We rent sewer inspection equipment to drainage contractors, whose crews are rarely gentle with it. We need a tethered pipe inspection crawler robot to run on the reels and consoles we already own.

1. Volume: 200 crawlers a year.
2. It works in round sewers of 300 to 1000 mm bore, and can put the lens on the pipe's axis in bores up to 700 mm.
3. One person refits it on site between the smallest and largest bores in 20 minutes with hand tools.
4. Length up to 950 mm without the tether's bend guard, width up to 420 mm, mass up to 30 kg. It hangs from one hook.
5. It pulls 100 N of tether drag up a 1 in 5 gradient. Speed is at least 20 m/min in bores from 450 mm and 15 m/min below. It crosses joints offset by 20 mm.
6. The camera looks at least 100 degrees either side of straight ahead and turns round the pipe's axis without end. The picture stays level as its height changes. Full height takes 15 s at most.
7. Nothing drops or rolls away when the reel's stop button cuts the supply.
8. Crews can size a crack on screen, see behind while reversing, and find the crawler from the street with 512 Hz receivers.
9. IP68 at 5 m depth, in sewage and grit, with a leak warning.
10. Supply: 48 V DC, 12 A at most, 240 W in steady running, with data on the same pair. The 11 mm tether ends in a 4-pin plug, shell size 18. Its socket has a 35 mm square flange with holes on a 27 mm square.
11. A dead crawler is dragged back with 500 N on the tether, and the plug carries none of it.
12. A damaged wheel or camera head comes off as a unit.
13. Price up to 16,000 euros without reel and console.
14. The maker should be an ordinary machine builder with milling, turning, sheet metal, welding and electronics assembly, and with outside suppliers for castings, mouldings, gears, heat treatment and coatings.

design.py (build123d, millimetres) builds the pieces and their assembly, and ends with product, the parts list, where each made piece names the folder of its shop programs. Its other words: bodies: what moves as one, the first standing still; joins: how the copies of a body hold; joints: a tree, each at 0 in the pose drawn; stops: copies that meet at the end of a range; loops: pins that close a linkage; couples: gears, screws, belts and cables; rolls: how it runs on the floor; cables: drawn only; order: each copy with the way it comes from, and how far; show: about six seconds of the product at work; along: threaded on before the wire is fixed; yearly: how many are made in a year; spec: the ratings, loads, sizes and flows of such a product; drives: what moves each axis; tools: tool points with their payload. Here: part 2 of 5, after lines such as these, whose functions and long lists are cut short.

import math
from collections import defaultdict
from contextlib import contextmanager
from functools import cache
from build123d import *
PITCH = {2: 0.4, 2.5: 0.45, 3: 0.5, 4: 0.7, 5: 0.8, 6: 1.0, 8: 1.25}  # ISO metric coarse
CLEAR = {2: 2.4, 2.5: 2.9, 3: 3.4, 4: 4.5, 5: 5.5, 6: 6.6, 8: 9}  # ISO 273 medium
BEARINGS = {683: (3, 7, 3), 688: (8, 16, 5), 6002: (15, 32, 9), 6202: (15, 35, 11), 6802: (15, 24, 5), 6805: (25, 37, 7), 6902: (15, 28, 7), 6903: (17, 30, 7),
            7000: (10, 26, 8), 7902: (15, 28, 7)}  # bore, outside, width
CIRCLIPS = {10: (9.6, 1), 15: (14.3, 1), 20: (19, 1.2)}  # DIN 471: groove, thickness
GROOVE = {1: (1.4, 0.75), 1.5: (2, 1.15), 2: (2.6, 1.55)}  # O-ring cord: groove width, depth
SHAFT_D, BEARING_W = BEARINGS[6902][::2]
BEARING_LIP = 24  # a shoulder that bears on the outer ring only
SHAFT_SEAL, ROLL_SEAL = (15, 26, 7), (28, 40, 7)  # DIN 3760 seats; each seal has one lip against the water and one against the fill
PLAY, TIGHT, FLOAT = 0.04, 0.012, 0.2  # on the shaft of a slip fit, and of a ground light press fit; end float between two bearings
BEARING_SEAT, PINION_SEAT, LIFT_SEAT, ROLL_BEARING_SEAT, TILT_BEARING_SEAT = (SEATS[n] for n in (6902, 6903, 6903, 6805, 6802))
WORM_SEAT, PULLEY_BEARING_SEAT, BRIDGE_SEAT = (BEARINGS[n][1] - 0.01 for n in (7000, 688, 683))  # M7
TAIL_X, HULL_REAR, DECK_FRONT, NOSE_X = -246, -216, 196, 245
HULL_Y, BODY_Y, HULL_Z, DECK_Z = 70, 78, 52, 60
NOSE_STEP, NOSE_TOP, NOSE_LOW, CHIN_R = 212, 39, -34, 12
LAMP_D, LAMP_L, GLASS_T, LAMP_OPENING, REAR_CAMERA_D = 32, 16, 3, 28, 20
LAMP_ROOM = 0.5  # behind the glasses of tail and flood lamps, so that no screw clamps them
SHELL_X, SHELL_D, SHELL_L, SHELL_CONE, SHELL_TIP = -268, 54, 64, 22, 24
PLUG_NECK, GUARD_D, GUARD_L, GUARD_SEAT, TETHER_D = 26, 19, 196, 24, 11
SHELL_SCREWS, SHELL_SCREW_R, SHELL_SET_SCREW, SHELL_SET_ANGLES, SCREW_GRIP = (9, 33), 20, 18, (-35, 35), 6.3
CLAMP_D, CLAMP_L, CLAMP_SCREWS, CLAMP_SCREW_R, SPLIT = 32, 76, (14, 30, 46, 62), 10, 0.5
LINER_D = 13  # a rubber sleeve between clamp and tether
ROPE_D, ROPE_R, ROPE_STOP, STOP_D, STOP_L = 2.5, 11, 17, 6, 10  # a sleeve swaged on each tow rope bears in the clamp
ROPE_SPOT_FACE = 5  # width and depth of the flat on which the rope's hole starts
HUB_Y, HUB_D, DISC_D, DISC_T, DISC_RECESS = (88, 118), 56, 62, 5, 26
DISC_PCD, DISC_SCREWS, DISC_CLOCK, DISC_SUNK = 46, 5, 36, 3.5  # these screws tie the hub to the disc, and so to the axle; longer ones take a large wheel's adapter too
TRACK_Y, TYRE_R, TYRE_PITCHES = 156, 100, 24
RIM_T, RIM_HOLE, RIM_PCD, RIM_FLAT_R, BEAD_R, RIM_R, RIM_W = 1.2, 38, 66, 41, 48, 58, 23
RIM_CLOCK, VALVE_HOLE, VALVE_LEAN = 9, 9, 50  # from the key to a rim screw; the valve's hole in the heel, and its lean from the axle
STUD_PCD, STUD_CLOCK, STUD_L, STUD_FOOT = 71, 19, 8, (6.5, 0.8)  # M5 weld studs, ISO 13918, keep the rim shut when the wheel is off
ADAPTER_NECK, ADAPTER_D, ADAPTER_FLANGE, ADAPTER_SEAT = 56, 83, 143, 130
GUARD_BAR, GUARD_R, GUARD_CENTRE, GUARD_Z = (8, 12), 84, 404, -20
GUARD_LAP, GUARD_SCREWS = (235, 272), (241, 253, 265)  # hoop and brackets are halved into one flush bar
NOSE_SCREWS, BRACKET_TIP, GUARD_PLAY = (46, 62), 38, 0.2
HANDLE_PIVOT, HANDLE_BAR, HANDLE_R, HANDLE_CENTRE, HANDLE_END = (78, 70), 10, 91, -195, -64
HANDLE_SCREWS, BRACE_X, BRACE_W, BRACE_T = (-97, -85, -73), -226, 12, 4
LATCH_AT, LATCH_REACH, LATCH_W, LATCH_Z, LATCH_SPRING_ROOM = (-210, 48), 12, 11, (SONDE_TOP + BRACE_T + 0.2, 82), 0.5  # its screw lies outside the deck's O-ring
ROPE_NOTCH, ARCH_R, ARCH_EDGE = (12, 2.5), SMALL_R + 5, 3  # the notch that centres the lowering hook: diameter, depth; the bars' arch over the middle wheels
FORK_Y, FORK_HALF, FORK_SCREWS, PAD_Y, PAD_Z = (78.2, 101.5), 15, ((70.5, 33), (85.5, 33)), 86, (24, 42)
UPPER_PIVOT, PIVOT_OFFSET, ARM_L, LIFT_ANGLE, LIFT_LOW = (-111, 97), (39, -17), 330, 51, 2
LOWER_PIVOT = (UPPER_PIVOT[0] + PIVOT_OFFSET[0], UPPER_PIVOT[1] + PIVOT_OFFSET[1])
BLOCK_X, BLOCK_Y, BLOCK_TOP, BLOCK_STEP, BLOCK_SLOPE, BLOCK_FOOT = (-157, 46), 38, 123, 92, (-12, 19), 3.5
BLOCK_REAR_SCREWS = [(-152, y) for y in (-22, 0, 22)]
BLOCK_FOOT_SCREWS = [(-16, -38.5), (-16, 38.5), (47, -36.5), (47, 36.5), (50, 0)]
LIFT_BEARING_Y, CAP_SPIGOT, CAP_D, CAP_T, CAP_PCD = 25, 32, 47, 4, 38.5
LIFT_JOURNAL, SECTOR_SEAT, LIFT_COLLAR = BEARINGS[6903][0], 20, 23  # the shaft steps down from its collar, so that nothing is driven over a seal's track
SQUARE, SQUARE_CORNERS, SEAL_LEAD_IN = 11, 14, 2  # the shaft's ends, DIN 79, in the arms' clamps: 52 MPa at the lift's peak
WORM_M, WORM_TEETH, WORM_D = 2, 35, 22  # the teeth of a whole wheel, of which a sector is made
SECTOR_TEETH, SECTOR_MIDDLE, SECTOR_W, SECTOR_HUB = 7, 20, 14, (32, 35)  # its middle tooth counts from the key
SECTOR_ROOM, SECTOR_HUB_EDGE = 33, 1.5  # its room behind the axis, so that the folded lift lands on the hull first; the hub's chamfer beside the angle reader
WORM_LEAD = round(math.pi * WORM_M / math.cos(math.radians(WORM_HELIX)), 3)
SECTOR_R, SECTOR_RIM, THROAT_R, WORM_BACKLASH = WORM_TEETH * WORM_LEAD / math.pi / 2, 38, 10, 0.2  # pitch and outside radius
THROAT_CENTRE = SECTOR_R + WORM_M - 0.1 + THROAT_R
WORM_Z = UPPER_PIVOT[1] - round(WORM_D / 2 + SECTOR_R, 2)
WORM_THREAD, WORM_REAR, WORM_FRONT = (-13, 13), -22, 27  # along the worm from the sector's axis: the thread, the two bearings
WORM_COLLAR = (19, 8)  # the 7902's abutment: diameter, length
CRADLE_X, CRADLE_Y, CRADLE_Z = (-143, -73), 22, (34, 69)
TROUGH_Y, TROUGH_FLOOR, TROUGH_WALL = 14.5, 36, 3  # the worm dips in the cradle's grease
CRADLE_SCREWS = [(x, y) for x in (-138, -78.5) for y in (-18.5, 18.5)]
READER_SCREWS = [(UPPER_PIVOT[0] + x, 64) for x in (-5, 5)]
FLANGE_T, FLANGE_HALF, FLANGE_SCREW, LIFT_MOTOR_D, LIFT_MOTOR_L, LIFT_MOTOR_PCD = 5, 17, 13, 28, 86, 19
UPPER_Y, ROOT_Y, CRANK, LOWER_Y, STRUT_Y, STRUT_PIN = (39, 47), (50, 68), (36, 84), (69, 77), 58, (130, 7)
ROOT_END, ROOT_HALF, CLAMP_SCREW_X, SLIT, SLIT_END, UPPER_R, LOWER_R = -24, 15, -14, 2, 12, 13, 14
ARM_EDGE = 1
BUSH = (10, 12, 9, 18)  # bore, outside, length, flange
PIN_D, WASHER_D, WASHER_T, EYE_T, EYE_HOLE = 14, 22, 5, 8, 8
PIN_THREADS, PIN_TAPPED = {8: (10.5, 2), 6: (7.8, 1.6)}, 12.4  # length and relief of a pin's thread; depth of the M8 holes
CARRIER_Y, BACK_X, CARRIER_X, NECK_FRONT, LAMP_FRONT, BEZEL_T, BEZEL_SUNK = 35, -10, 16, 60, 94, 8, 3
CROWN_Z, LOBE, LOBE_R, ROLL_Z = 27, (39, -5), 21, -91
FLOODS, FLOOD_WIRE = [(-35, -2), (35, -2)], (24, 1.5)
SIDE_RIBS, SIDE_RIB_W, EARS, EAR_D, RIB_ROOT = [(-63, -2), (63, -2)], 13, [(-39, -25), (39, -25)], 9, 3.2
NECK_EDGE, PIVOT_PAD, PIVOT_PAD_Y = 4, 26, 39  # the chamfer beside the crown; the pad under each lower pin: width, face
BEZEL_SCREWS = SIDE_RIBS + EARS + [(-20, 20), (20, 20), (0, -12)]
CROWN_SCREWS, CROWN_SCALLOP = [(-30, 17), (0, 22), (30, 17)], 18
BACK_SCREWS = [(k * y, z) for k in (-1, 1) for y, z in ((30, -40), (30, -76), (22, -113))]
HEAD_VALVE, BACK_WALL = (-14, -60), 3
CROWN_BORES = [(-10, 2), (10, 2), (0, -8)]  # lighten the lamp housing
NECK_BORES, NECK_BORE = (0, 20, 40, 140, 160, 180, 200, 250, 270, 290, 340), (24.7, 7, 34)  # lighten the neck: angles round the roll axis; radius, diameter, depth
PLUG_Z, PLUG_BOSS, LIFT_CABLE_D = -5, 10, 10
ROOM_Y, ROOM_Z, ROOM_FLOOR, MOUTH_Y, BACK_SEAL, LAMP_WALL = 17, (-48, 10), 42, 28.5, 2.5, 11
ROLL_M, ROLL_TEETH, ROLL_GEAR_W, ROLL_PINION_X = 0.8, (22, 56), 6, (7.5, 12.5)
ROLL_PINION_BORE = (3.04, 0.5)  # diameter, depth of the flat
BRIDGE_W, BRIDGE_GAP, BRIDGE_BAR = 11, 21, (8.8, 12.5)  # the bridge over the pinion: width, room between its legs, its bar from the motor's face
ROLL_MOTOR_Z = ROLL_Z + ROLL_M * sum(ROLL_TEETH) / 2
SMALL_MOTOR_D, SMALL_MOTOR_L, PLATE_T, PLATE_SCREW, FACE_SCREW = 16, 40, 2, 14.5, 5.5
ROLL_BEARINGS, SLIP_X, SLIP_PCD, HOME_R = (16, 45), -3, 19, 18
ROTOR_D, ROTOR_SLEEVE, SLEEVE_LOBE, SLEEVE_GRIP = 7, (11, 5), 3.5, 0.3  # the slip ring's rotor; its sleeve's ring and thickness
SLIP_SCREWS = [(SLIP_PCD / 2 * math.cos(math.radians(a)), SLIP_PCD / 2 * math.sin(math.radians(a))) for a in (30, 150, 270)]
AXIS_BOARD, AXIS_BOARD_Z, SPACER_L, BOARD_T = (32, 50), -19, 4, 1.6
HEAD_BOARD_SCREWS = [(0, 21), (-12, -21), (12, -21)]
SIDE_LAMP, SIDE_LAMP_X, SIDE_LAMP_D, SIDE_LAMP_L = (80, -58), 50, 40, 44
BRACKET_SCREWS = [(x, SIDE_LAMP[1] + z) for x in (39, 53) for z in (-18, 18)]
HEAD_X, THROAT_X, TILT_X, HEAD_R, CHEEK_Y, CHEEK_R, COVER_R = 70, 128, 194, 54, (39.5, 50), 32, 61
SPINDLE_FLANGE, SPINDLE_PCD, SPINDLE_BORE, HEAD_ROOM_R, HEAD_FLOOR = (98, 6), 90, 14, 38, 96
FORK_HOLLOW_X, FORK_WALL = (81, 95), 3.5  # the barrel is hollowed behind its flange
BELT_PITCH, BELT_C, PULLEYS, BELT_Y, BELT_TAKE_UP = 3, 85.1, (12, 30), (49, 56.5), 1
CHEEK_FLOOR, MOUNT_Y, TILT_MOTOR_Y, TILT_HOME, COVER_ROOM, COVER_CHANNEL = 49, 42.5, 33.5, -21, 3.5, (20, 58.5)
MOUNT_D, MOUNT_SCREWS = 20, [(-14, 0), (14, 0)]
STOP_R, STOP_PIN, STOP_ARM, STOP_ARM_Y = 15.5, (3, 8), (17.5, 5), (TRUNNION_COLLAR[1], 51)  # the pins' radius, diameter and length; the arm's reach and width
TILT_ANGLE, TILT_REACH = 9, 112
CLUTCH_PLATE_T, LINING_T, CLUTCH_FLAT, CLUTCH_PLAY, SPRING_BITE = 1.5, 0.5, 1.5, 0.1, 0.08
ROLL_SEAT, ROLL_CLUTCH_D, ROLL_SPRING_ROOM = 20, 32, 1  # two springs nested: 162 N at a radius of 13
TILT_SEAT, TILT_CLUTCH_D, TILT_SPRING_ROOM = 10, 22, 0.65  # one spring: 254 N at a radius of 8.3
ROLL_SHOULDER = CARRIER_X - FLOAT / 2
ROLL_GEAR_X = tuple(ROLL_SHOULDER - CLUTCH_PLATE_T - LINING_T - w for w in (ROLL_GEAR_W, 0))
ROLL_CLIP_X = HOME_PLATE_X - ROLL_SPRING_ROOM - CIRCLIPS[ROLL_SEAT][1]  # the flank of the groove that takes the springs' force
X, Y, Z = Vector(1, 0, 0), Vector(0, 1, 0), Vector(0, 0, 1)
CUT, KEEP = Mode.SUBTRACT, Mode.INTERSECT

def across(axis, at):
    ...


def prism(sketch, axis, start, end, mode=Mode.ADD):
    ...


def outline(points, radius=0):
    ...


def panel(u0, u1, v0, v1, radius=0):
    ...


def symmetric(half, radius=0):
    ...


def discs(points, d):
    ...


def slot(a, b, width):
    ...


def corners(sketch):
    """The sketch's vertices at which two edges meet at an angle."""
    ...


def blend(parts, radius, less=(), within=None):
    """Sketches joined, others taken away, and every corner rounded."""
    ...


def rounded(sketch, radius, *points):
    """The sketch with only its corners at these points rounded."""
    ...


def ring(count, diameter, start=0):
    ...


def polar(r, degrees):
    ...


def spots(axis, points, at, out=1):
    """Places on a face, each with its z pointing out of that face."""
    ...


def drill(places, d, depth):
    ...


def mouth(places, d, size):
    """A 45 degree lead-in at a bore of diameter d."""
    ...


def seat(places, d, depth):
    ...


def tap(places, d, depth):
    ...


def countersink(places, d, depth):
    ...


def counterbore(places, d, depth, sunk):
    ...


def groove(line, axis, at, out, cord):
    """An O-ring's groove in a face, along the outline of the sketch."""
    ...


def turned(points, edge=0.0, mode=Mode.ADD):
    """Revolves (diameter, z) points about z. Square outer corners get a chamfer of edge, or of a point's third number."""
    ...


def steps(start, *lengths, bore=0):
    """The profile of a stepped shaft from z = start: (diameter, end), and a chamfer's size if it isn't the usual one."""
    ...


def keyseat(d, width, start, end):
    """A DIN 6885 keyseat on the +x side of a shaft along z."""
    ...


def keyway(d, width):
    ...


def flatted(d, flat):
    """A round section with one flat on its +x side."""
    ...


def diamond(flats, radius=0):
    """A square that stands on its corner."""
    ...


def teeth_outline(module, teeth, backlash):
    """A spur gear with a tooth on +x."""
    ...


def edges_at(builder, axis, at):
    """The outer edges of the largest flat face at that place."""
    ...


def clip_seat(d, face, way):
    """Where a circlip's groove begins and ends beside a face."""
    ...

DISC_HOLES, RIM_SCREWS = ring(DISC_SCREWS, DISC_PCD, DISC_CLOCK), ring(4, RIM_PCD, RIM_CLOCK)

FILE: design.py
@cache
def make_wheel_adapter():
    y0, face = HUB_Y[1] + DISC_T, TRACK_Y - RIM_T
    with BuildPart() as adapter:
        turned(steps(y0 - 1.2, (DISC_RECESS - 0.1, y0), (ADAPTER_NECK, ADAPTER_FLANGE), (ADAPTER_D, face), (RIM_HOLE - 0.3, TRACK_Y + RIM_T)), 0.5)
        lobes = [slot((0, 0), end, 16) for end in RIM_SCREWS]
        prism(blend([discs([(0, 0)], ADAPTER_D + 9)], 0, less=[blend([discs([(0, 0)], ADAPTER_NECK + 2), *lobes], 6.5)]), "z", ADAPTER_FLANGE, face, CUT)
        drill(spots("z", [(0, 0)], y0 - 1.2, -1), 22, 28)
        drill(spots("z", ring(DISC_SCREWS, 39.5), y0, -1), 13, 28)  # lightening
        counterbore(spots("z", DISC_HOLES, TRACK_Y + RIM_T), 4, TRACK_Y + RIM_T - y0, TRACK_Y + RIM_T - ADAPTER_SEAT)
        drill(spots("z", DISC_HOLES, TRACK_Y + RIM_T), 10, TRACK_Y - ADAPTER_FLANGE)  # these notch the spigot
        drill(spots("z", RIM_SCREWS, face), 8, face - ADAPTER_FLANGE)
    return adapter.part


RIM_HEEL, RIM_FLARE = BEAD_R - RIM_FLAT_R, 6


def rim_line(inset):
    """One face of the rim's sheet: the tyre's side at inset 0."""
    with BuildLine(Plane.XZ) as line:
        Line((RIM_HOLE / 2, inset), (RIM_FLAT_R, inset))
        CenterArc((RIM_FLAT_R, RIM_HEEL), RIM_HEEL - inset, -90, 90)
        Line((BEAD_R - inset, RIM_HEEL), (BEAD_R - inset, RIM_W - RIM_FLARE))
        CenterArc((BEAD_R + RIM_FLARE, RIM_W - RIM_FLARE), RIM_FLARE + inset, 180, -90)
        Line((BEAD_R + RIM_FLARE, RIM_W + inset), (RIM_R, RIM_W + inset))
    return line.edges()


RIM_STUDS = ring(4, STUD_PCD, STUD_CLOCK)
VALVE = Pos(RIM_FLAT_R, 0, RIM_HEEL) * Rot(0, -VALVE_LEAN, 0)  # from the heel's centre, z runs out along the stem


def rim_dish():
    ends = [Edge.make_line((r, 0, z), (r, 0, z + RIM_T)) for r, z in ((RIM_HOLE / 2, 0), (RIM_R, RIM_W))]
    revolve(Face(Wire([*rim_line(0), *rim_line(RIM_T), *ends])), Axis.Z)
    drill(spots("z", ring(4, RIM_PCD, 45), RIM_HEEL), CLEAR[8], RIM_HEEL)


@cache
def make_rim_half():
    with BuildPart() as rim:
        rim_dish()
        drill([VALVE], VALVE_HOLE, RIM_HEEL + 1)
    return rim.part


@cache
def make_inner_rim_half():
    """The same dish, with holes for the studs and none for the valve."""
    with BuildPart() as rim:
        rim_dish()
        drill(spots("z", [(x, -y) for x, y in RIM_STUDS], RIM_T), STUD_FOOT[0] + 0.5, RIM_T)
    return rim.part


# ---- Guard and handle
def hoop(radius, width, centre, end):
    """A bar bent to a U whose bow lies beyond centre, seen from above."""
    way = math.copysign(1, centre - end)
    bow = [slot((centre, 0), (end - way * 200, 0), 2 * radius + k * width) for k in (1, -1)]
    return blend(bow[:1], 0, less=bow[1:], within=panel(*sorted((end, centre + way * 200)), -200, 200))


@cache
def make_guard_hoop():
    wide, high = GUARD_BAR
    with BuildPart() as bar:
        prism(hoop(GUARD_R, wide, GUARD_CENTRE, GUARD_LAP[0]), "z", GUARD_Z - high / 2, GUARD_Z + high / 2)
        prism(panel(NOSE_STEP, GUARD_LAP[1], -GUARD_R, GUARD_R), "z", GUARD_Z - high, GUARD_Z + high, CUT)
        for s in (1, -1):
            countersink(spots("y", [(x, GUARD_Z) for x in GUARD_SCREWS], s * (GUARD_R + wide / 2), s), 4, wide)
    return bar.part


@cache
def make_guard_bracket():
    """One leg lies in the nose's groove, the other in the hoop's half lap."""
    wide, high = GUARD_BAR
    back, end, inside = NOSE_X - wide, GUARD_LAP[1] - GUARD_PLAY, GUARD_R - wide / 2
    plan = [(back, BRACKET_TIP), (NOSE_X, BRACKET_TIP), (NOSE_X, inside), (end, inside), (end, GUARD_R), (back, GUARD_R)]
    corner, *leg = spots("y", [(x, 0) for x in GUARD_SCREWS], GUARD_R)
    with BuildPart() as bracket:
        prism(rounded(outline(plan), 3.2, plan[2]), "z", -high / 2, high / 2)
        drill(spots("x", [(y, 0) for y in NOSE_SCREWS], NOSE_X), CLEAR[6], wide)
        tap([corner], 4, 6)
        drill(leg, 4, wide / 2)
    return bracket.part


ROPE_NOTCH_X = HANDLE_CENTRE - HANDLE_R + (HANDLE_BAR + ROPE_NOTCH[0]) / 2 - ROPE_NOTCH[1]


@cache
def make_handle_hoop():
    z = HANDLE_PIVOT[1]
    with BuildPart() as bar:
        prism(hoop(HANDLE_R, HANDLE_BAR, HANDLE_CENTRE, HANDLE_END), "z", z, z + HANDLE_BAR)
        drill(spots("z", [(x, s * HANDLE_R) for x in HANDLE_SCREWS for s in (1, -1)], z + HANDLE_BAR), 4, HANDLE_BAR)
        drill(spots("z", [(ROPE_NOTCH_X, 0)], z + HANDLE_BAR), ROPE_NOTCH[0], HANDLE_BAR)
    return bar.part


@cache
def make_handle_brace():
    with BuildPart() as brace:
        prism(panel(BRACE_X - BRACE_W / 2, BRACE_X + BRACE_W / 2, -HANDLE_R, HANDLE_R), "z", 0, BRACE_T)
        prism(discs([(HANDLE_CENTRE, 0)], 2 * HANDLE_R - HANDLE_BAR - 0.1), "z", 0, BRACE_T, KEEP)
    return brace.part


@cache
def make_handle_bar():
    (x, z), half = HANDLE_PIVOT, HANDLE_BAR / 2
    rear = HANDLE_SCREWS[0] - 7
    with BuildPart() as bar:
        side = outline([(rear, z - 8), (x - 30, z - 8), (x, z - 10), (x, z + 10), (HANDLE_END, z + 10), (HANDLE_END, z), (rear, z)])
        prism(blend([side, discs([(x, z)], 20)], 0, less=[discs([(0, 0)], 2 * ARCH_R)]), "y", -half, half)
        for s in (1, -1):
            mouth(spots("y", [(0, 0)], s * half, s), 2 * ARCH_R, ARCH_EDGE)
        drill(spots("y", [(x, z)], half), 8.1, HANDLE_BAR)
        countersink(spots("z", [(x, 0) for x in HANDLE_SCREWS], z - 8, -1), 4, 8)
    return bar.part


@cache
def make_handle_fork_left():
    (x, z), (y0, y1) = HANDLE_PIVOT, FORK_Y
    slot_y = (HANDLE_R - HANDLE_BAR / 2 - 0.5, HANDLE_R + HANDLE_BAR / 2 + 0.5)
    gap = slot((HANDLE_R, z - 11), (HANDLE_R, z + 20), slot_y[1] - slot_y[0])
    with BuildPart() as fork:
        prism(blend([discs([(x, z)], 2 * FORK_HALF), panel(x - FORK_HALF, x + FORK_HALF, PAD_Z[1] + 0.2, z)], 0), "y", y0, y1)
        prism(panel(x - FORK_HALF, x + FORK_HALF, PAD_Z[0], PAD_Z[1] + 1), "y", PAD_Y, PAD_Y + 6)
        prism(gap, "x", x - 20, x + 10.3, CUT)  # its front wall stops the raised handle
        drill(spots("y", [(x, z)], y1), 8.1, y1 - slot_y[1])
        drill(spots("y", [(x, z)], slot_y[0]), 6, slot_y[0] - y0)
        drill(spots("y", FORK_SCREWS, PAD_Y + 6), CLEAR[5], 6)
    return fork.part


@cache
def make_handle_fork_right():
    with BuildPart() as fork:
        mirror(make_handle_fork_left(), about=Plane.XZ)
    return fork.part


@cache
def make_handle_latch():
    """Turned over the brace, it keeps the handle folded while the crawler hangs tail up."""
    with BuildPart() as latch:
        prism(slot((0, 0), (-LATCH_REACH, 0), LATCH_W + 1), "z", *LATCH_Z)
        chamfer(edges_at(latch, "z", LATCH_Z[1]), 1)
        prism(discs([(0, 0)], LATCH_W), "z", DECK_Z, LATCH_Z[0])
        drill(spots("z", [(0, 0)], LATCH_Z[1]), CLEAR[4], LATCH_Z[1] - DECK_Z)
    return latch.part


# ---- Tether
def half_shell(screws, radius):
    """Leaves one half of a turned clamp: screws enter at +x and the other half's at -x."""
    prism(panel(-50, 50, SPLIT, 50), "z", -1, 100, KEEP)
    counterbore(spots("y", [(radius, z) for z in screws], 30), 3, 30, 30 - SCREW_GRIP)
    tap(spots("y", [(-radius, z) for z in screws], SPLIT, -1), 3, 6.5)


def shell_profile():
    return [(PLUG_NECK, 0), (SHELL_D, 0, 1), (SHELL_D, SHELL_L - SHELL_CONE), (SHELL_TIP, SHELL_L), (GUARD_D, SHELL_L), (GUARD_D, SHELL_L - GUARD_SEAT), (14, SHELL_L - GUARD_SEAT), (14, SHELL_L - GUARD_SEAT - 3), (PLUG_NECK, SHELL_L - GUARD_SEAT - 3)]


def clamp_profile():
    return [(LINER_D, 0), (CLAMP_D - 12, 0), (CLAMP_D, 7), (CLAMP_D, CLAMP_L - 7), (CLAMP_D - 12, CLAMP_L), (LINER_D, CLAMP_L)]


def shell_set_screws(radius):
    return [Rot(0, 0, angle) * spots("y", [(0, SHELL_SET_SCREW)], radius)[0] for angle in SHELL_SET_ANGLES]


@cache
def plug_shell_blank():
    with BuildPart() as shell:
        turned(shell_profile())
        half_shell(SHELL_SCREWS, SHELL_SCREW_R)
        for z in SHELL_SCREWS:  # the heads lie in open scallops
            prism(slot((SHELL_SCREW_R, z), (SHELL_D, z), 6.5), "y", SCREW_GRIP, SHELL_D / 2, CUT)
    return shell.part


@cache
def make_plug_shell_half():
    with BuildPart() as shell:
        add(plug_shell_blank())
        drill(shell_set_screws(SHELL_D / 2), 4, SHELL_D / 2 - 5)
    return shell.part


@cache
def make_tether_clamp_half():
    with BuildPart() as clamp:
        turned(clamp_profile())
        half_shell(CLAMP_SCREWS, CLAMP_SCREW_R)
        prism(slot((0, ROPE_R), (0, CLAMP_D), ROPE_SPOT_FACE), "z", 0, ROPE_SPOT_FACE, CUT)
        drill(spots("z", [(0, ROPE_R)], 0, -1), 3.2, ROPE_STOP + 1)
        prism(panel(-4.7, 4.7, ROPE_STOP, ROPE_STOP + STOP_L + 3, 1.6), "y", ROPE_R - STOP_D / 2 - 0.1, CLAMP_D / 2, CUT)
    return clamp.part


# ---- Lift
GLAND_AT = Location(Plane((sum(BLOCK_SLOPE) / 2, 0, (BLOCK_TOP + BLOCK_STEP) / 2), x_dir=Y, z_dir=(BLOCK_TOP - BLOCK_STEP, 0, BLOCK_SLOPE[1] - BLOCK_SLOPE[0])))
CAP_SCREWS = ring(4, CAP_PCD, 45)


@cache
def make_lift_block():
    (x0, x1), (ux, uz), foot = BLOCK_X, UPPER_PIVOT, DECK_Z + BLOCK_FOOT
    with BuildPart() as block:
        side = [(x0, DECK_Z), (x1, DECK_Z), (x1, BLOCK_STEP), (BLOCK_SLOPE[1], BLOCK_STEP), (BLOCK_SLOPE[0], BLOCK_TOP), (x0 + 14, BLOCK_TOP), (x0, BLOCK_TOP - 14)]
        prism(rounded(outline(side), 8.5, side[3]), "y", -BLOCK_Y, BLOCK_Y)
        chamfer([e for e in block.edges() if abs(abs(e.center().Y) - BLOCK_Y) < 0.01 and e.bounding_box().min.Z >= BLOCK_STEP - 0.01 and e.center().X > x0 + 14], 3)
        for s in (1, -1):
            prism(outline([(x0, s * (BLOCK_Y - 8)), (x0 + 8, s * BLOCK_Y), (x0, s * BLOCK_Y)]), "z", DECK_Z, BLOCK_TOP, CUT)
        prism(symmetric([(BLOCK_Y - 1, -66), (BLOCK_Y + 5, -46), (BLOCK_Y + 5, x1 + 9)], 4).rotate(Axis.Z, -90), "z", DECK_Z, foot)
        prism(discs([(x, math.copysign(abs(y) + 3, y)) for x, y in BLOCK_FOOT_SCREWS[:2]], 13), "z", foot, BLOCK_TOP, CUT)
        prism(discs(BLOCK_FOOT_SCREWS[2:4], 8.5), "z", foot, BLOCK_STEP, CUT)
        drill(spots("z", BLOCK_FOOT_SCREWS, foot), CLEAR[3], BLOCK_FOOT)
        counterbore(spots("z", BLOCK_REAR_SCREWS, BLOCK_TOP), 3, BLOCK_TOP - DECK_Z, BLOCK_TOP - DECK_Z - 25.5)
        # Rooms for the cradle, the sector, the motor and the cable
        rear, front, wide, roof = CRADLE_X[0] - 0.1, CRADLE_X[1] + 0.1, BLOCK_Y - 8.5, BLOCK_TOP - 3.5
        prism(panel(rear, front, -CRADLE_Y - 0.1, CRADLE_Y + 0.1, 4.1), "z", DECK_Z, CRADLE_Z[1], CUT)  # its ends take the worm's thrust
        prism(panel(front - 13, front + 25, -FLANGE_HALF - 1, FLANGE_HALF + 1, 6.5), "z", DECK_Z, CRADLE_Z[1], CUT)
        prism(panel(ux - SECTOR_ROOM, ux, -13.5, 13.5, 6.5), "z", DECK_Z, roof - 4.5, CUT)
        prism(panel(ux - 22, ux + 26, -CRADLE_Y, CRADLE_Y, 6.5), "z", DECK_Z, roof, CUT)
        prism(panel(ux - 22, ux + 26, -wide, wide, 6.5), "z", DECK_Z, uz - CAP_SPIGOT / 2 - 3, CUT)
        prism(panel(ux, front + 25, -14.5, 14.5, 6.5), "z", DECK_Z, roof, CUT)
        prism(panel(front + 9, BLOCK_SLOPE[0] - 3, -wide, wide, 6.5), "z", DECK_Z, roof, CUT)
        prism(panel(front + 9, x1 - 9, -wide, wide, 6.5), "z", DECK_Z, BLOCK_STEP - 4, CUT)
        tap(spots("z", CRADLE_SCREWS, CRADLE_Z[1], -1), 3, 7)
        drill([GLAND_AT], 20, 10)
        drill([GLAND_AT], 18.5, 40)
        for s in (1, -1):
            shaft = spots("y", [UPPER_PIVOT], s * BLOCK_Y, s)
            seat(shaft, CAP_SPIGOT, BLOCK_Y - LIFT_BEARING_Y - BEARING_W)
            drill(shaft, LIFT_SEAT, BLOCK_Y)
            tap(spots("y", [(ux + x, uz + z) for x, z in CAP_SCREWS], s * BLOCK_Y, s), 3, 7)
            tap(spots("y", [LOWER_PIVOT], s * BLOCK_Y, s), 8, PIN_TAPPED)
    return block.part


@cache
def make_seal_cap():
    y0, y1 = LIFT_BEARING_Y + BEARING_W, BLOCK_Y + CAP_T
    with BuildPart() as cap:
        turned([(BEARING_LIP, y0 + FLOAT / 2), (CAP_SPIGOT - PLAY, y0 + FLOAT / 2), (CAP_SPIGOT - PLAY, y0 + 1.5, 0), (CAP_SPIGOT - 2.4, y0 + 1.5), (CAP_SPIGOT - 2.4, y0 + 3.5), (CAP_SPIGOT - PLAY, y0 + 3.5, 0),
                (CAP_SPIGOT - PLAY, BLOCK_Y), (CAP_D, BLOCK_Y), (CAP_D, y1), (SHAFT_SEAL[1], y1), (SHAFT_SEAL[1], y1 - 7.5), (BEARING_LIP, y1 - 7.5)], 0.4)
        countersink(spots("z", CAP_SCREWS, y1), 3, CAP_T)
    return cap.part


SECTOR_KEY, SECTOR_SEAT_END = (-16, 16), FLOAT - SECTOR_HUB[1] / 2
LIFT_TRACK = (LIFT_BEARING_Y + BEARING_W + 0.5, ROOT_Y[0] - SEAL_LEAD_IN)


@cache
def make_lift_shaft():
    """Its squares pass under the seals' lips, and a taper leads these onto the tracks."""
    (root, end), (step_y, taper), hub = ROOT_Y, LIFT_TRACK, SECTOR_HUB[1] / 2
    middle = steps(-taper, (SHAFT_D, -step_y), (LIFT_JOURNAL, SECTOR_SEAT_END), (SECTOR_SEAT - PLAY, hub), (LIFT_COLLAR, LIFT_BEARING_Y), (LIFT_JOURNAL, step_y), (SHAFT_D, taper))
    with BuildPart() as shaft:
        turned(steps(-end, (SQUARE_CORNERS, -root, 0.8))[:-1] + middle[1:-1] + steps(root, (SQUARE_CORNERS, end, 0.8))[1:], 0.4)
        keyseat(SECTOR_SEAT, 6, *SECTOR_KEY)
        for s in (1, -1):
            prism(blend([discs([(0, 0)], 2 * SQUARE)], 0, less=[diamond(SQUARE - PLAY / 2)]), "z", s * root, s * end, CUT)
            tap(spots("z", [(0, 0)], s * end, s), 5, 9)
    return shaft.part


@cache
def sector_blank():
    pitch, half, (hub_d, hub_l) = 360 / WORM_TEETH, SECTOR_W / 2, SECTOR_HUB
    spread = (SECTOR_TEETH / 2 - 0.1) * pitch
    fan = outline([polar(r, SECTOR_MIDDLE * pitch + a) for r, a in ((0, 0), (2 * SECTOR_RIM, -spread), (2 * SECTOR_RIM, spread))])
    shape = blend([discs([(0, 0)], hub_d + 2), blend([fan], 0, within=discs([(0, 0)], 2 * SECTOR_RIM))], 0)
    with BuildPart() as blank:
        prism(rounded(shape, 6.5, *(polar(hub_d / 2 + 1, SECTOR_MIDDLE * pitch + a) for a in (-spread, spread))), "z", -half, half)
        prism(discs([(0, 0)], hub_d), "z", -hub_l / 2, hub_l / 2)
        chamfer(edges_at(blank, "z", hub_l / 2), SECTOR_HUB_EDGE)
        seat(spots("z", [(0, 0)], hub_l / 2), SECTOR_SEAT, hub_l)
    return blank.part


WORM_GAP = WORM_LEAD / 2 + 0.1  # the width of the worm's groove on the pitch line
SECTOR_GAPS = [(SECTOR_MIDDLE - SECTOR_TEETH / 2 + k) * 360 / WORM_TEETH for k in range(SECTOR_TEETH + 1)]


def sector_flank(z, side, depth):
    """The point that the worm's flank generates in the plane z, from that depth below the pitch line; the gap lies on +x."""
    u, lean, rise = WORM_D / 2 + depth, math.tan(math.radians(20)), WORM_LEAD / math.pi / 2
    r = math.hypot(u, z)
    rack = side * ((WORM_LEAD - WORM_GAP + WORM_BACKLASH) / 2 - (r - WORM_D / 2) * lean) + rise * math.atan2(z, u)
    contact = depth / (side * lean * u / r + rise * z / r**2)
    return polar(math.hypot(contact, SECTOR_R - depth), math.degrees(math.atan2(contact, SECTOR_R - depth) - (contact - rack) / SECTOR_R))


def sector_gap(z):
    """The section of a tooth gap, with a quarter module of clearance under the worm's tip."""
    tip, root = (math.sqrt((WORM_D / 2 + k * WORM_M) ** 2 - z * z) - WORM_D / 2 for k in (1, 1.25))
    top = -1.15 * WORM_M
    one, other = ([sector_flank(z, side, depth) for depth in (top, (top + tip) / 2, tip)] for side in (1, -1))
    floor = [(SECTOR_R - root, flank_points[-1][1] - side * 0.25) for flank_points, side in ((one, 1), (other, -1))]
    with BuildSketch() as gap:
        with BuildLine():
            ThreePointArc(*one)
            Polyline(one[-1], *floor, other[-1])
            ThreePointArc(*other[::-1])
            Polyline(other[0], (SECTOR_RIM + WORM_M, other[0][1]), (SECTOR_RIM + WORM_M, one[0][1]), one[0])
        make_face()
    return Pos(0, 0, z) * gap.sketch


@cache
def make_worm_sector():
    """A throated wheel for the single-start worm, over the lift's stroke."""
    gap = loft([sector_gap(k * (SECTOR_W + 1) / 4) for k in range(-2, 3)])
    with BuildPart() as sector:
        add(sector_blank())
        Torus(THROAT_CENTRE, THROAT_R, mode=CUT)
        add([Rot(0, 0, angle) * gap for angle in SECTOR_GAPS], mode=CUT)
        prism(keyway(SECTOR_SEAT, 6), "z", -SECTOR_HUB[1], SECTOR_HUB[1], CUT)
    return sector.part


@cache
def make_sector_spacer():
    """Keeps the sector against the shaft's collar."""
    with BuildPart() as spacer:
        turned(steps(0.05 - LIFT_BEARING_Y, (LIFT_COLLAR, -SECTOR_HUB[1] / 2), bore=LIFT_JOURNAL + 0.1), 0.3)
    return spacer.part


WORM_ROOT, WORM_SCREW = WORM_D - 2.5 * WORM_M, WORM_FRONT - 3.5
WORM_PHASE = -(((180 - LIFT_ANGLE) * WORM_TEETH / 360) % 1) * WORM_LEAD  # where the sector's lowest tooth stands

@cache
def make_worm():
    """Single start, right hand, with the motor's shaft in its front journal."""
    (z0, z1), r, lean = WORM_THREAD, WORM_D / 2, math.tan(math.radians(20))
    start, end = WORM_PHASE - 2 * WORM_LEAD, WORM_FRONT + BEARING_W
    section = [(r + h, start + k * (WORM_GAP / 2 + h * lean)) for h, k in ((-1.25 * WORM_M, -1), (WORM_M + 0.2, -1), (WORM_M + 0.2, 1), (-1.25 * WORM_M, 1))]
    turn = Solid.sweep((Plane.XZ * outline(section)).face(), Wire([Edge.make_helix(WORM_LEAD, WORM_LEAD, r, (0, 0, start))]), is_frenet=True)
    with BuildPart() as worm:
        turned(steps(WORM_REAR - BEARINGS[7000][2], (BEARINGS[7000][0], WORM_REAR), (14, z0), (WORM_D + 2 * WORM_M, z1, 0),
                     (WORM_ROOT - 0.25, WORM_FRONT - WORM_COLLAR[1]), (WORM_COLLAR[0], WORM_FRONT), (SHAFT_D, end)), 0.4)
        for k in range(5):
            add(Pos(0, 0, k * WORM_LEAD) * turn, mode=CUT)
        drill(spots("z", [(0, 0)], end), 6, 16)
        drill(spots("x", [(0, WORM_SCREW)], r), 4, r)
    return worm.part


FLANGE_SCREWS = [(y, WORM_Z + z) for y in (-FLANGE_SCREW, FLANGE_SCREW) for z in (-FLANGE_SCREW, FLANGE_SCREW)]


@cache
def make_worm_cradle():
    """Carries the worm's two bearings and the lift motor; closed below and behind, it keeps the grease and its wear off the boards."""
    (x0, x1), (z0, z1), x, wall = CRADLE_X, CRADLE_Z, UPPER_PIVOT[0], TROUGH_Y + TROUGH_WALL
    front, rear = spots("x", [(0, WORM_Z)], x1), spots("x", [(0, WORM_Z)], x + WORM_REAR)
    with BuildPart() as cradle:
        prism(panel(x0, x1, -CRADLE_Y, CRADLE_Y, 4), "z", z0, z1)
        prism(panel(x + WORM_REAR, x + WORM_FRONT, -TROUGH_Y, TROUGH_Y, 4.2), "z", TROUGH_FLOOR, z1, CUT)
        for s in (1, -1):  # the angle reader stands in the left of these
            prism(panel(x + WORM_REAR, x + WORM_FRONT, s * wall, s * 2 * CRADLE_Y, 6.5), "z", z0, z1, CUT)
        prism(panel(x0, x, -9, 9), "z", z1 - 3.5, z1, CUT)  # the sector swings through here
        drill(front, BEARINGS[7000][1] + 1, x1 - x - WORM_REAR)  # the rear bearing's way in
        drill(rear, WORM_SEAT, BEARINGS[7000][2])
        drill(rear, 22, BEARINGS[7000][2] + 0.5)
        seat(front, BEARING_SEAT, x1 - x - WORM_FRONT + 1)
        tap(spots("x", FLANGE_SCREWS, x1), 3, 6)
        drill(spots("z", CRADLE_SCREWS, z1), CLEAR[3], z1 - z0)
        drill(spots("y", READER_SCREWS, wall), 2, TROUGH_WALL)
    return cradle.part


LIFT_MOTOR_SCREWS = ring(4, LIFT_MOTOR_PCD)


@cache
def make_motor_flange():
    """Its spigot holds the worm's front bearing in."""
    spigot = CRADLE_X[1] - UPPER_PIVOT[0] - WORM_FRONT - BEARING_W - FLOAT / 2
    with BuildPart() as flange:
        prism(panel(-FLANGE_HALF, FLANGE_HALF, -FLANGE_HALF, FLANGE_HALF, 3), "z", 0, FLANGE_T)
        turned(steps(-spigot, (BEARING_SEAT - 0.1, 0, 0)))
        drill(spots("z", [(0, 0)], -spigot, -1), BEARING_LIP + 1.5, spigot)
        drill(spots("z", [(0, 0)], FLANGE_T), 12, FLANGE_T)
        countersink(spots("z", LIFT_MOTOR_SCREWS, 0, -1), 2.5, FLANGE_T)
        drill(spots("z", [(y, z - WORM_Z) for y, z in FLANGE_SCREWS], FLANGE_T), CLEAR[3], FLANGE_T)
    return flange.part


def on_eye(x, z):
    """Where a straight edge from (x, z) runs into the upper arm's round end."""
    dx, dz = polar(UPPER_R, math.degrees(math.atan2(z, x - ARM_L) - math.copysign(math.acos(UPPER_R / math.hypot(x - ARM_L, z)), z)))
    return ARM_L + dx, dz


@cache
def upper_arm_blank():
    """The left arm before its root is broached and slit, and its edges are chamfered."""
    (c0, c1), h, clamp_y = CRANK, ROOT_HALF, sum(ROOT_Y) / 2
    side = [(ROOT_END, 5 - h), (ROOT_END + 5, -h), (30, -h), (60, -9), (c1, -7), on_eye(c1, -7), on_eye(c1, 22), (c1, 22), (c0, h + 1), (ROOT_END + 5, h), (ROOT_END, h - 5)]
    plan = [(ROOT_END, ROOT_Y[0]), (c0, ROOT_Y[0]), (c1, UPPER_Y[0]), (ARM_L + 20, UPPER_Y[0]), (ARM_L + 20, UPPER_Y[1]), (c1, UPPER_Y[1]), (c0, ROOT_Y[1]), (ROOT_END, ROOT_Y[1])]
    with BuildPart() as arm:
        prism(blend([rounded(outline(side), 20, *side[3:5], *side[7:9]), discs([(ARM_L, 0)], 2 * UPPER_R)], 0, less=[discs([(42, -22)], 32)]), "y", UPPER_Y[0], ROOT_Y[1])  # the notch clears the lower pin
        prism(rounded(outline(plan), 20, *plan[1:3], *plan[5:7]), "z", -30, 30, KEEP)
        drill(spots("y", [(0, 0)], ROOT_Y[1]), SQUARE - 0.2, 20)
        counterbore(spots("z", [(CLAMP_SCREW_X, clamp_y)], h + 1), 5, h + 1, 6)
        drill(spots("z", [(CLAMP_SCREW_X, clamp_y)], 0), 5, h)
        drill(spots("y", [STRUT_PIN], UPPER_Y[1]), 6, 8)
        drill(spots("y", [(ARM_L, 0)], UPPER_Y[1]), BUSH[1], 8)
    return arm.part


def outer_edges(arm):
    """The edges round the left arm's cranked outer side."""
    edges = [e for f in arm.faces() if f.normal_at().Y > 0.5 for e in f.outer_wire().edges()]
    return [e for e in edges if sum(e.is_same(other) for other in edges) == 1]


@cache
def make_upper_arm_left():
    with BuildPart() as arm:
        add(upper_arm_blank())
        chamfer(outer_edges(arm.part), ARM_EDGE)
        prism(diamond(SQUARE, 1), "y", *ROOT_Y, CUT)
        prism(panel(ROOT_END, SLIT_END, -SLIT / 2, SLIT / 2), "y", *ROOT_Y, CUT)
    return arm.part


@cache
def make_upper_arm_right():
    with BuildPart() as arm:
        mirror(make_upper_arm_left(), about=Plane.XZ)
    return arm.part


@cache
def make_lower_arm():
    half = (LOWER_Y[1] - LOWER_Y[0]) / 2
    with BuildPart() as arm:
        with BuildSketch(across("y", half)):
            with BuildLine():
                Polyline((0, -12), (26, -12), (64, -7), (ARM_L, -LOWER_R))
                ThreePointArc((ARM_L, -LOWER_R), (ARM_L + LOWER_R, 0), (ARM_L, LOWER_R))
                Polyline((ARM_L, LOWER_R), (70, 21), (0, 12))
                ThreePointArc((0, 12), (-12, 0), (0, -12))
            make_face()
        extrude(amount=2 * half)
        fillet([e for e in arm.edges().filter_by(Axis.Y) if 20 < e.center().X < 100], 40)
        chamfer(edges_at(arm, "y", half) + edges_at(arm, "y", -half), ARM_EDGE)
        drill(spots("y", [(0, 0), (ARM_L, 0)], half), BUSH[1], 2 * half)
    return arm.part


def pin(thread, collar, journal, width):
    """A stud with spanner flats: its shoulder on z = 0, a journal beyond the collar, and a tapped end for the washer."""
    length, relief = PIN_THREADS[thread]
    with BuildPart() as stud:
        turned(steps(-length, (thread, -relief, 0.7), (thread - 1.4 * PITCH[thread] - 0.05, 0), (PIN_D, collar - 0.1), (journal - 0.05, collar + width + 0.2)), 0.3)
        for s in (1, -1):
            prism(panel(s * 6, s * 8, -8, 8), "z", 0, min(collar, 9), CUT)
        tap(spots("z", [(0, 0)], collar + width + 0.2), 5, 8.5)
    return stud.part


@cache
def make_lower_foot_pin():
    return pin(8, LOWER_Y[0] - 1 - BLOCK_Y, BUSH[0], BUSH[2])


@cache
def make_lower_head_pin():
    return pin(8, LOWER_Y[0] - 1 - PIVOT_PAD_Y, BUSH[0], BUSH[2])


@cache
def make_upper_head_pin():
    return pin(8, UPPER_Y[0] - 1 - CARRIER_Y, BUSH[0], BUSH[2])


@cache
def make_strut_pin():
    return pin(6, STRUT_Y - EYE_T / 2 - 0.1 - UPPER_Y[1], EYE_HOLE, EYE_T)


@cache
def make_cone_washer():
    with BuildPart() as washer:
        turned([(CLEAR[5], 0), (WASHER_D, 0), (WASHER_D, 1), (WASHER_D - 8, WASHER_T), (CLEAR[5], WASHER_T)])
        countersink(spots("z", [(0, 0)], WASHER_T), 5, WASHER_T)
    return washer.part


# ---- Carrier and lamps
CROWN_R = (LOBE[0] ** 2 + (CROWN_Z - LOBE[1]) ** 2 - LOBE_R**2) / (2 * (CROWN_Z - LOBE[1] - LOBE_R))


@cache
def lamp_outline():
    """Two lobes under one crown, hollowed below round the roll axis, with a rib along each side and an ear at each lower screw."""
    crown, lobe, axis = Vector(0, CROWN_Z - CROWN_R), Vector(*LOBE), Vector(0, ROLL_Z)
    high, low = lobe + (lobe - crown).normalized() * LOBE_R, lobe + (axis - lobe).normalized() * LOBE_R
    with BuildSketch() as shape:
        with BuildLine():
            ThreePointArc(high, (0, CROWN_Z), (-high.X, high.Y))
            ThreePointArc(low, (0, ROLL_Z + (low - axis).length), (-low.X, low.Y))
            for s in (1, -1):
                ThreePointArc((s * high.X, high.Y), (s * (LOBE[0] + LOBE_R), LOBE[1]), (s * low.X, low.Y))
        make_face()
        add(slot(*SIDE_RIBS, SIDE_RIB_W))
        add(discs(EARS, EAR_D))
        fillet(corners(shape.sketch_local), RIB_ROOT)
    return shape.sketch


def neck_outline():
    eaves = CROWN_Z - CROWN_R + math.sqrt(CROWN_R**2 - CARRIER_Y**2) - NECK_EDGE
    edges = [outline([(s * CARRIER_Y, eaves), (s * CARRIER_Y, eaves + CARRIER_Y), (0, eaves + CARRIER_Y)]) for s in (1, -1)]
    return blend([slot((0, ROLL_Z), (0, 60), 2 * CARRIER_Y)], 0, less=[blend([panel(-50, 50, 0, 120)], 0, less=[discs([(0, CROWN_Z - CROWN_R)], 2 * CROWN_R)]), *edges])


def back_room(grow=0, bosses=()):
    """The sealed room between carrier and back: gears below, board above."""
    half = MOUTH_Y + grow
    return blend([discs([(0, ROLL_Z)], 2 * half), panel(-half, half, ROLL_Z, ROOM_Z[1] + grow)], 4.2 + grow, less=[discs(BACK_SCREWS, 13 - 2 * grow), *bosses])


def lamp_seal_line(centre):
    return discs([centre], LAMP_D + 4.5)


PLATE_SCREWS = [(-PLATE_SCREW, 0), (PLATE_SCREW, 0)]


@cache
def make_carrier():
    rear, bearing = (lambda points: spots("x", points, CARRIER_X, -1)), BEARINGS[6805]
    with BuildPart() as carrier:
        prism(neck_outline(), "x", CARRIER_X, NECK_FRONT)
        prism(lamp_outline(), "x", NECK_FRONT, LAMP_FRONT)
        pad = blend([slot(PIVOT_OFFSET, (NECK_FRONT, PIVOT_OFFSET[1]), PIVOT_PAD), panel(NECK_FRONT, LAMP_FRONT, ROLL_Z, CROWN_Z)], 0)
        pad = rounded(pad, 5.2, (NECK_FRONT, PIVOT_OFFSET[1] + PIVOT_PAD / 2))
        prism(blend([pad], 0, within=panel(CARRIER_X, NECK_FRONT, ROLL_Z, CROWN_Z)), "y", -PIVOT_PAD_Y, PIVOT_PAD_Y)
        # Rooms for the board and the roll motor
        for half, low, high in ((ROOM_Y, *ROOM_Z), (23, ROOM_Z[0], PIVOT_OFFSET[1] - 7), (MOUTH_Y, PIVOT_OFFSET[1] + 7, ROOM_Z[1])):
            prism(panel(-half, half, low, high, 4.2), "x", CARRIER_X, ROOM_FLOOR, CUT)
        for s in (1, -1):
            prism(panel(s * (PLATE_SCREW + 3.5), s * MOUTH_Y, -69, -50, 4.2), "x", CARRIER_X, NECK_FRONT - 3, CUT)
        prism(slot((0, ROLL_MOTOR_Z + 2), (0, -50), 21), "x", CARRIER_X, NECK_FRONT - 3, CUT)
        prism(panel(-ROOM_Y + 1, ROOM_Y - 1, -35, -3, 6.5), "x", ROOM_FLOOR, NECK_FRONT - 3, CUT)
        drill(spots("x", CROWN_BORES, ROOM_FLOOR, -1), 12.5, LAMP_FRONT - LAMP_WALL - ROOM_FLOOR)
        radius, d, deep = NECK_BORE
        drill(rear([(y, ROLL_Z + z) for y, z in (polar(radius, angle) for angle in NECK_BORES)]), d, deep)
        tap(spots("x", [(y, AXIS_BOARD_Z + z) for y, z in HEAD_BOARD_SCREWS], ROOM_FLOOR, -1), 2.5, 5.2)
        tap(rear([(y, ROLL_MOTOR_Z) for y, _ in PLATE_SCREWS]), 2, 5)
        tap(rear(BACK_SCREWS + CROWN_SCREWS), 3, 7.5)
        width, depth = GROOVE[1.5]
        prism(blend([back_room(BACK_SEAL + width / 2)], 0, less=[back_room(BACK_SEAL - width / 2)]), "x", CARRIER_X, CARRIER_X + depth, CUT)
        seat(rear([(0, ROLL_Z)]), ROLL_BEARING_SEAT, bearing[2])
        drill(rear([(0, ROLL_Z)]), 33, NECK_FRONT - CARRIER_X)
        front = spots("x", [(0, ROLL_Z)], NECK_FRONT)
        drill(front, ROLL_BEARING_SEAT, NECK_FRONT - ROLL_BEARINGS[1])
        seat(front, ROLL_SEAL[1], 7.5)
        drill(spots("x", FLOODS, LAMP_FRONT), LAMP_D + 0.1, LAMP_L)
        drill(spots("x", FLOODS, LAMP_FRONT), LAMP_OPENING, LAMP_FRONT - NECK_FRONT - 3)
        drill(spots("x", [(s * FLOOD_WIRE[0], FLOOD_WIRE[1]) for s in (1, -1)], LAMP_FRONT - LAMP_L), 4, LAMP_FRONT - LAMP_L - ROOM_FLOOR)
        tap(spots("x", BEZEL_SCREWS, LAMP_FRONT), 3, 7)
        for s, centre in zip((-1, 1), FLOODS):
            groove(lamp_seal_line(centre), "x", LAMP_FRONT, 1, 1.5)
            tap(spots("y", [PIVOT_OFFSET], s * PIVOT_PAD_Y, s), 8, PIN_TAPPED)
            tap(spots("y", BRACKET_SCREWS, s * CARRIER_Y, s), 3, 7)
            drill(spots("y", [(SIDE_LAMP_X - 4, SIDE_LAMP[1])], s * CARRIER_Y, s), 4.5, CARRIER_Y - 5)
    return carrier.part


@cache
def make_carrier_back():
    boss = BACK_X - PLUG_BOSS
    with BuildPart() as back:
        prism(neck_outline(), "x", BACK_X, CARRIER_X)
        with BuildSketch(across("x", boss)):
            with Locations((0, PLUG_Z)):
                RegularPolygon(17, 8, major_radius=False, rotation=22.5)
        extrude(amount=PLUG_BOSS)
        prism(back_room(bosses=[panel(s * ROOM_Y, s * CARRIER_Y, -7, CROWN_Z) for s in (1, -1)]), "x", SLIP_X, CARRIER_X, CUT)
        leads = blend([slot((0, ROLL_Z), (0, ROOM_Z[0]), 8), panel(-23, 23, HEAD_VALVE[1] + 9, PLUG_Z - 14)], 3.5)  # the slip ring's leads run here
        prism(leads, "x", BACK_X + BACK_WALL, SLIP_X, CUT)
        drill(spots("x", [HEAD_VALVE], BACK_X, -1), 8, SLIP_X - BACK_X)
        tap(spots("x", [(y, ROLL_Z + z) for y, z in SLIP_SCREWS], SLIP_X), 2, 4.2)
        drill(spots("x", [(0, ROLL_Z - HOME_R)], SLIP_X), 4, 3.5)
        counterbore(spots("x", BACK_SCREWS, BACK_X, -1), 3, CARRIER_X - BACK_X, 12)
        drill(spots("x", CROWN_SCREWS, CARRIER_X), CLEAR[3], CARRIER_X - BACK_X)
        for y, z in CROWN_SCREWS:
            prism(slot((y, z), (1.5 * y, z + 15), 6.5), "x", BACK_X, BACK_X + CROWN_SCALLOP, CUT)
        drill(spots("x", [(0, PLUG_Z)], boss, -1), 20, SLIP_X - boss)
        for s in (1, -1):
            tap(spots("y", [(0, 0)], s * CARRIER_Y, s), 8, PIN_TAPPED)
    return back.part


@cache
def make_lamp_bezel():
    front = LAMP_FRONT + BEZEL_T
    with BuildPart() as bezel:
        prism(lamp_outline(), "x", LAMP_FRONT, front)
        chamfer(edges_at(bezel, "x", front), 1.5)
        drill(spots("x", FLOODS, LAMP_FRONT, -1), LAMP_D + 0.1, LAMP_ROOM + GLASS_T)
        drill(spots("x", FLOODS, front), LAMP_OPENING, BEZEL_T)
        mouth(spots("x", FLOODS, front), LAMP_OPENING, 3)
        counterbore(spots("x", BEZEL_SCREWS, front), 3, BEZEL_T, BEZEL_SUNK)
        for y, z in BEZEL_SCREWS[:-1]:  # open to the edge
            outside = (2 * y - math.copysign(LOBE[0], y), 2 * z - LOBE[1]) if (y, z) in SIDE_RIBS + EARS else (y, 2 * z)
            prism(slot((y, z), outside, 6.5), "x", front - BEZEL_SUNK, front, CUT)
    return bezel.part


SIDE_LAMP_SCREWS, LAMP_WIRE_SEAL = [(0, -10), (0, 10)], 11.5  # O-rings seal the wire's way at both faces of the bracket


@cache
def make_lamp_bracket():
    y, z, x = SIDE_LAMP[0], SIDE_LAMP[1], SIDE_LAMP_X
    with BuildPart() as bracket:
        prism(panel(x - 15, x + 7, -22, 22, 3), "y", CARRIER_Y, CARRIER_Y + 6)
        neck = blend([panel(CARRIER_Y - 6, CARRIER_Y + 6, -22, 22), panel(CARRIER_Y, y, -11, 11), discs([(y, 0)], 30)], 4.2)
        prism(blend([neck], 0, within=panel(CARRIER_Y + 1, 2 * y, -19, 19)), "x", x - 8, x)
        drill(spots("y", [(u, v - z) for u, v in BRACKET_SCREWS], CARRIER_Y + 6), CLEAR[3], 6)
        drill(spots("y", [(x - 4, 0)], CARRIER_Y, -1), 4.5, y - CARRIER_Y + 2)
        drill(spots("x", [(y, 0)], x), 8, 6)
        groove(discs([(x - 4, 0)], LAMP_WIRE_SEAL), "y", CARRIER_Y, -1, 1.5)
        countersink(spots("x", [(y + u, v) for u, v in SIDE_LAMP_SCREWS], x - 8, -1), 3, 8)
    return bracket.part


@cache
def make_side_lamp():
    fins = [step for z in (8, 13, 18, 23) for step in ((SIDE_LAMP_D, z, 0), (SIDE_LAMP_D - 2.4, z + 1.5, 0))]
    with BuildPart() as lamp:
        turned(steps(0, *fins, (SIDE_LAMP_D, SIDE_LAMP_L - 6, 0), (36 - 2 * PLAY, SIDE_LAMP_L), bore=8), 0.4)
        drill(spots("z", [(0, 0)], SIDE_LAMP_L), LAMP_D + 0.1, LAMP_L)
        drill(spots("z", [(0, 0)], SIDE_LAMP_L), 22, SIDE_LAMP_L - 12)
        tap(spots("z", SIDE_LAMP_SCREWS, 0, -1), 3, 7)
        groove(discs([(0, 0)], LAMP_WIRE_SEAL), "z", 0, -1, 1.5)
    return lamp.part


@cache
def make_lamp_ring():
    z = SIDE_LAMP_L
    with BuildPart() as lamp_ring:
        turned([(36, z - 6), (SIDE_LAMP_D, z - 6), (SIDE_LAMP_D, z + 5, 1), (LAMP_OPENING, z + 5, 1), (LAMP_OPENING, z + GLASS_T, 0), (LAMP_D + 0.1, z + GLASS_T), (LAMP_D + 0.1, z, 0), (36, z)], 0.3)
    return lamp_ring.part


# ---- Head
SPINDLE_SCREWS = ring(2, SPINDLE_PCD, 60) + ring(2, SPINDLE_PCD, 120)  # a driver passes on each side of the carrier
SLEEVE_X = (ROLL_BEARINGS[1] + BEARINGS[6805][2], HEAD_X - SPINDLE_FLANGE[1])
TILT_MOTOR_X = TILT_X - BELT_C


@cache
def make_spindle():
    g0, g1 = clip_seat(ROLL_SEAT, ROLL_CLIP_X, 1)
    d, t = SPINDLE_FLANGE
    with BuildPart() as spindle:
        turned(steps(g0 - 2, (ROLL_SEAT - PLAY, g0), (CIRCLIPS[ROLL_SEAT][0], g1, 0), (ROLL_SEAT - PLAY, ROLL_SHOULDER), (BEARINGS[6805][0], HEAD_X - t),
                     (d, HEAD_X), (2 * HEAD_ROOM_R - 0.15, HEAD_X + 3), bore=SPINDLE_BORE), 0.4)
        drill(spots("z", [(0, 0)], HEAD_X + 3), 2 * HEAD_ROOM_R - 8, 5)
        prism(panel(ROLL_SEAT / 2 - CLUTCH_FLAT, 15, -10, 10), "z", 0, ROLL_SHOULDER, CUT)
        countersink(spots("z", SPINDLE_SCREWS, HEAD_X - t, -1), 3, t)
    return spindle.part


@cache
def make_seal_sleeve():
    """The roll seal's hardened track."""
    with BuildPart() as sleeve:
        turned(steps(SLEEVE_X[0], (ROLL_SEAL[0], SLEEVE_X[1], 0.5), bore=BEARINGS[6805][0] + PLAY), 0.3)
    return sleeve.part


@cache
def make_roll_gear():
    """Free on the spindle: only the clutch's linings drive through it."""
    with BuildPart() as gear:
        prism(teeth_outline(ROLL_M, ROLL_TEETH[1], 0.06), "z", *ROLL_GEAR_X)
        seat(spots("z", [(0, 0)], ROLL_GEAR_X[1]), ROLL_SEAT, ROLL_GEAR_W)
    return gear.part


def clutch_plate(shape, shaft):
    """It slides on the shaft and turns with its flat."""
    with BuildPart() as plate:
        prism(shape, "z", 0, CLUTCH_PLATE_T)
        prism(flatted(shaft + CLUTCH_PLAY, CLUTCH_FLAT), "z", 0, CLUTCH_PLATE_T, CUT)
    return plate.part


@cache
def make_roll_clutch_plate():
    return clutch_plate(discs([(0, 0)], ROLL_CLUTCH_D), ROLL_SEAT)


@cache
def make_roll_home_plate():
    """Its lug carries the home magnet, which so stays true to the head when the clutch has slipped."""
    shape = blend([discs([(0, 0)], ROLL_CLUTCH_D), slot((0, 0), (-HOME_R, 0), 8)], 2)
    return clutch_plate(blend([shape], 0, less=[discs([(-HOME_R, 0)], 4.1)]), ROLL_SEAT)


@cache
def make_tilt_clutch_plate():
    return clutch_plate(discs([(0, 0)], TILT_CLUTCH_D), TILT_SEAT)


@cache
def make_rotor_sleeve():
    """Three soft lobes turn the slip ring's rotor with the spindle; the head's gas passes between them."""
    ring_d, thick = ROTOR_SLEEVE
    lobes = [slot((0, 0), end, SLEEVE_LOBE) for end in ring(3, 2 * SPINDLE_BORE)]
    with BuildPart() as sleeve:
        prism(blend([discs([(0, 0)], ring_d), *lobes], 0.5, within=discs([(0, 0)], SPINDLE_BORE + SLEEVE_GRIP)), "z", 0, thick)
        drill(spots("z", [(0, 0)], thick), ROTOR_D - SLEEVE_GRIP, thick)
    return sleeve.part


@cache
def make_roll_pinion():
    with BuildPart() as pinion:
        prism(teeth_outline(ROLL_M, ROLL_TEETH[0], 0.06), "z", *ROLL_PINION_X)
        prism(flatted(*ROLL_PINION_BORE), "z", *ROLL_PINION_X, CUT)
    return pinion.part


@cache
def make_pinion_bridge():
    """Its bearing carries the end of the roll motor's shaft, so that the pinion doesn't overhang."""
    (under, top), half = BRIDGE_BAR, BRIDGE_W / 2
    with BuildPart() as bridge:
        prism(panel(-PLATE_SCREW - 3.2, PLATE_SCREW + 3.2, -half, half, 2), "z", PLATE_T, top)
        prism(panel(-BRIDGE_GAP / 2, BRIDGE_GAP / 2, -half, half), "z", PLATE_T, under, CUT)
        seat(spots("z", [(0, 0)], top), BRIDGE_SEAT, top - under)
        drill(spots("z", PLATE_SCREWS, top), CLEAR[2], top)
    return bridge.part


@cache
def make_gearmotor_plate():
    with BuildPart() as plate:
        prism(panel(-PLATE_SCREW - 3.2, PLATE_SCREW + 3.2, -7.5, 7.5, 3), "z", 0, PLATE_T)
        drill(spots("z", [(0, 0)], PLATE_T), 5, PLATE_T)
        drill(spots("z", PLATE_SCREWS, PLATE_T), CLEAR[2], PLATE_T)
        countersink(spots("z", [(-FACE_SCREW, 0), (FACE_SCREW, 0)], PLATE_T), 2, PLATE_T)
    return plate.part


MOUNT_TOP = BELT_Y[0] - 1 - TILT_MOTOR_Y  # from the motor's face
PULLEY_BEARINGS = [MOUNT_TOP - k * BEARINGS[688][2] for k in (2, 1)]


@cache
def make_tilt_motor_mount():
    """Two bearings in its cup take the belt's pull off the gearhead; it slides on two slots to tension the belt."""
    reach = MOUNT_SCREWS[1][0] + 4
    with BuildPart() as mount:
        prism(discs([(0, 0)], MOUNT_D), "z", 0, MOUNT_TOP)
        prism(panel(-reach, reach, -MOUNT_D / 2 - 0.5, MOUNT_D / 2 + 0.5, 6), "z", MOUNT_Y - TILT_MOTOR_Y, MOUNT_TOP)
        seat(spots("z", [(0, 0)], MOUNT_TOP), PULLEY_BEARING_SEAT, MOUNT_TOP - PULLEY_BEARINGS[0])
        prism(slot((-2, 0), (2, 0), 11.5), "z", PLATE_T, PULLEY_BEARINGS[0], CUT)
        drill(spots("z", [(0, 0)], PLATE_T), 5, PLATE_T)
        drill(spots("z", ring(2, 2 * FACE_SCREW), PLATE_T), CLEAR[2], PLATE_T)
        for x, _ in MOUNT_SCREWS:
            prism(slot((x, -BELT_TAKE_UP), (x, BELT_TAKE_UP), CLEAR[3]), "z", 0, MOUNT_TOP, CUT)
    return mount.part


STOP_ANGLE = TILT_REACH + math.degrees(math.asin((STOP_ARM[1] + STOP_PIN[0]) / 2 / STOP_R))
STOP_PINS = [(TILT_X + x, z) for x, z in (polar(STOP_R, k * STOP_ANGLE) for k in (-1, 1))]
STOP_PIN_DEPTH, HOME_SWITCH_DEPTH = 5, 7


def cheek_outline():
    return blend([panel(HEAD_X, TILT_X, -CHEEK_R, CHEEK_R), discs([(TILT_X, 0)], 2 * CHEEK_R)], 0)


def cheek_room(grow=0):
    return blend([panel(TILT_MOTOR_X - 12 - grow, TILT_X, -18.5 - grow, 18.5 + grow), discs([(TILT_X, 0)], 37 + 2 * grow)], 3.5 + grow)


def head_seal_line():
    return discs([(0, 0)], 2 * HEAD_ROOM_R + 5.5)


def fork_hollow():
    return face_outline(CHEEK_Y[1] - FORK_WALL - 0.5, HEAD_R - FORK_WALL, 21)
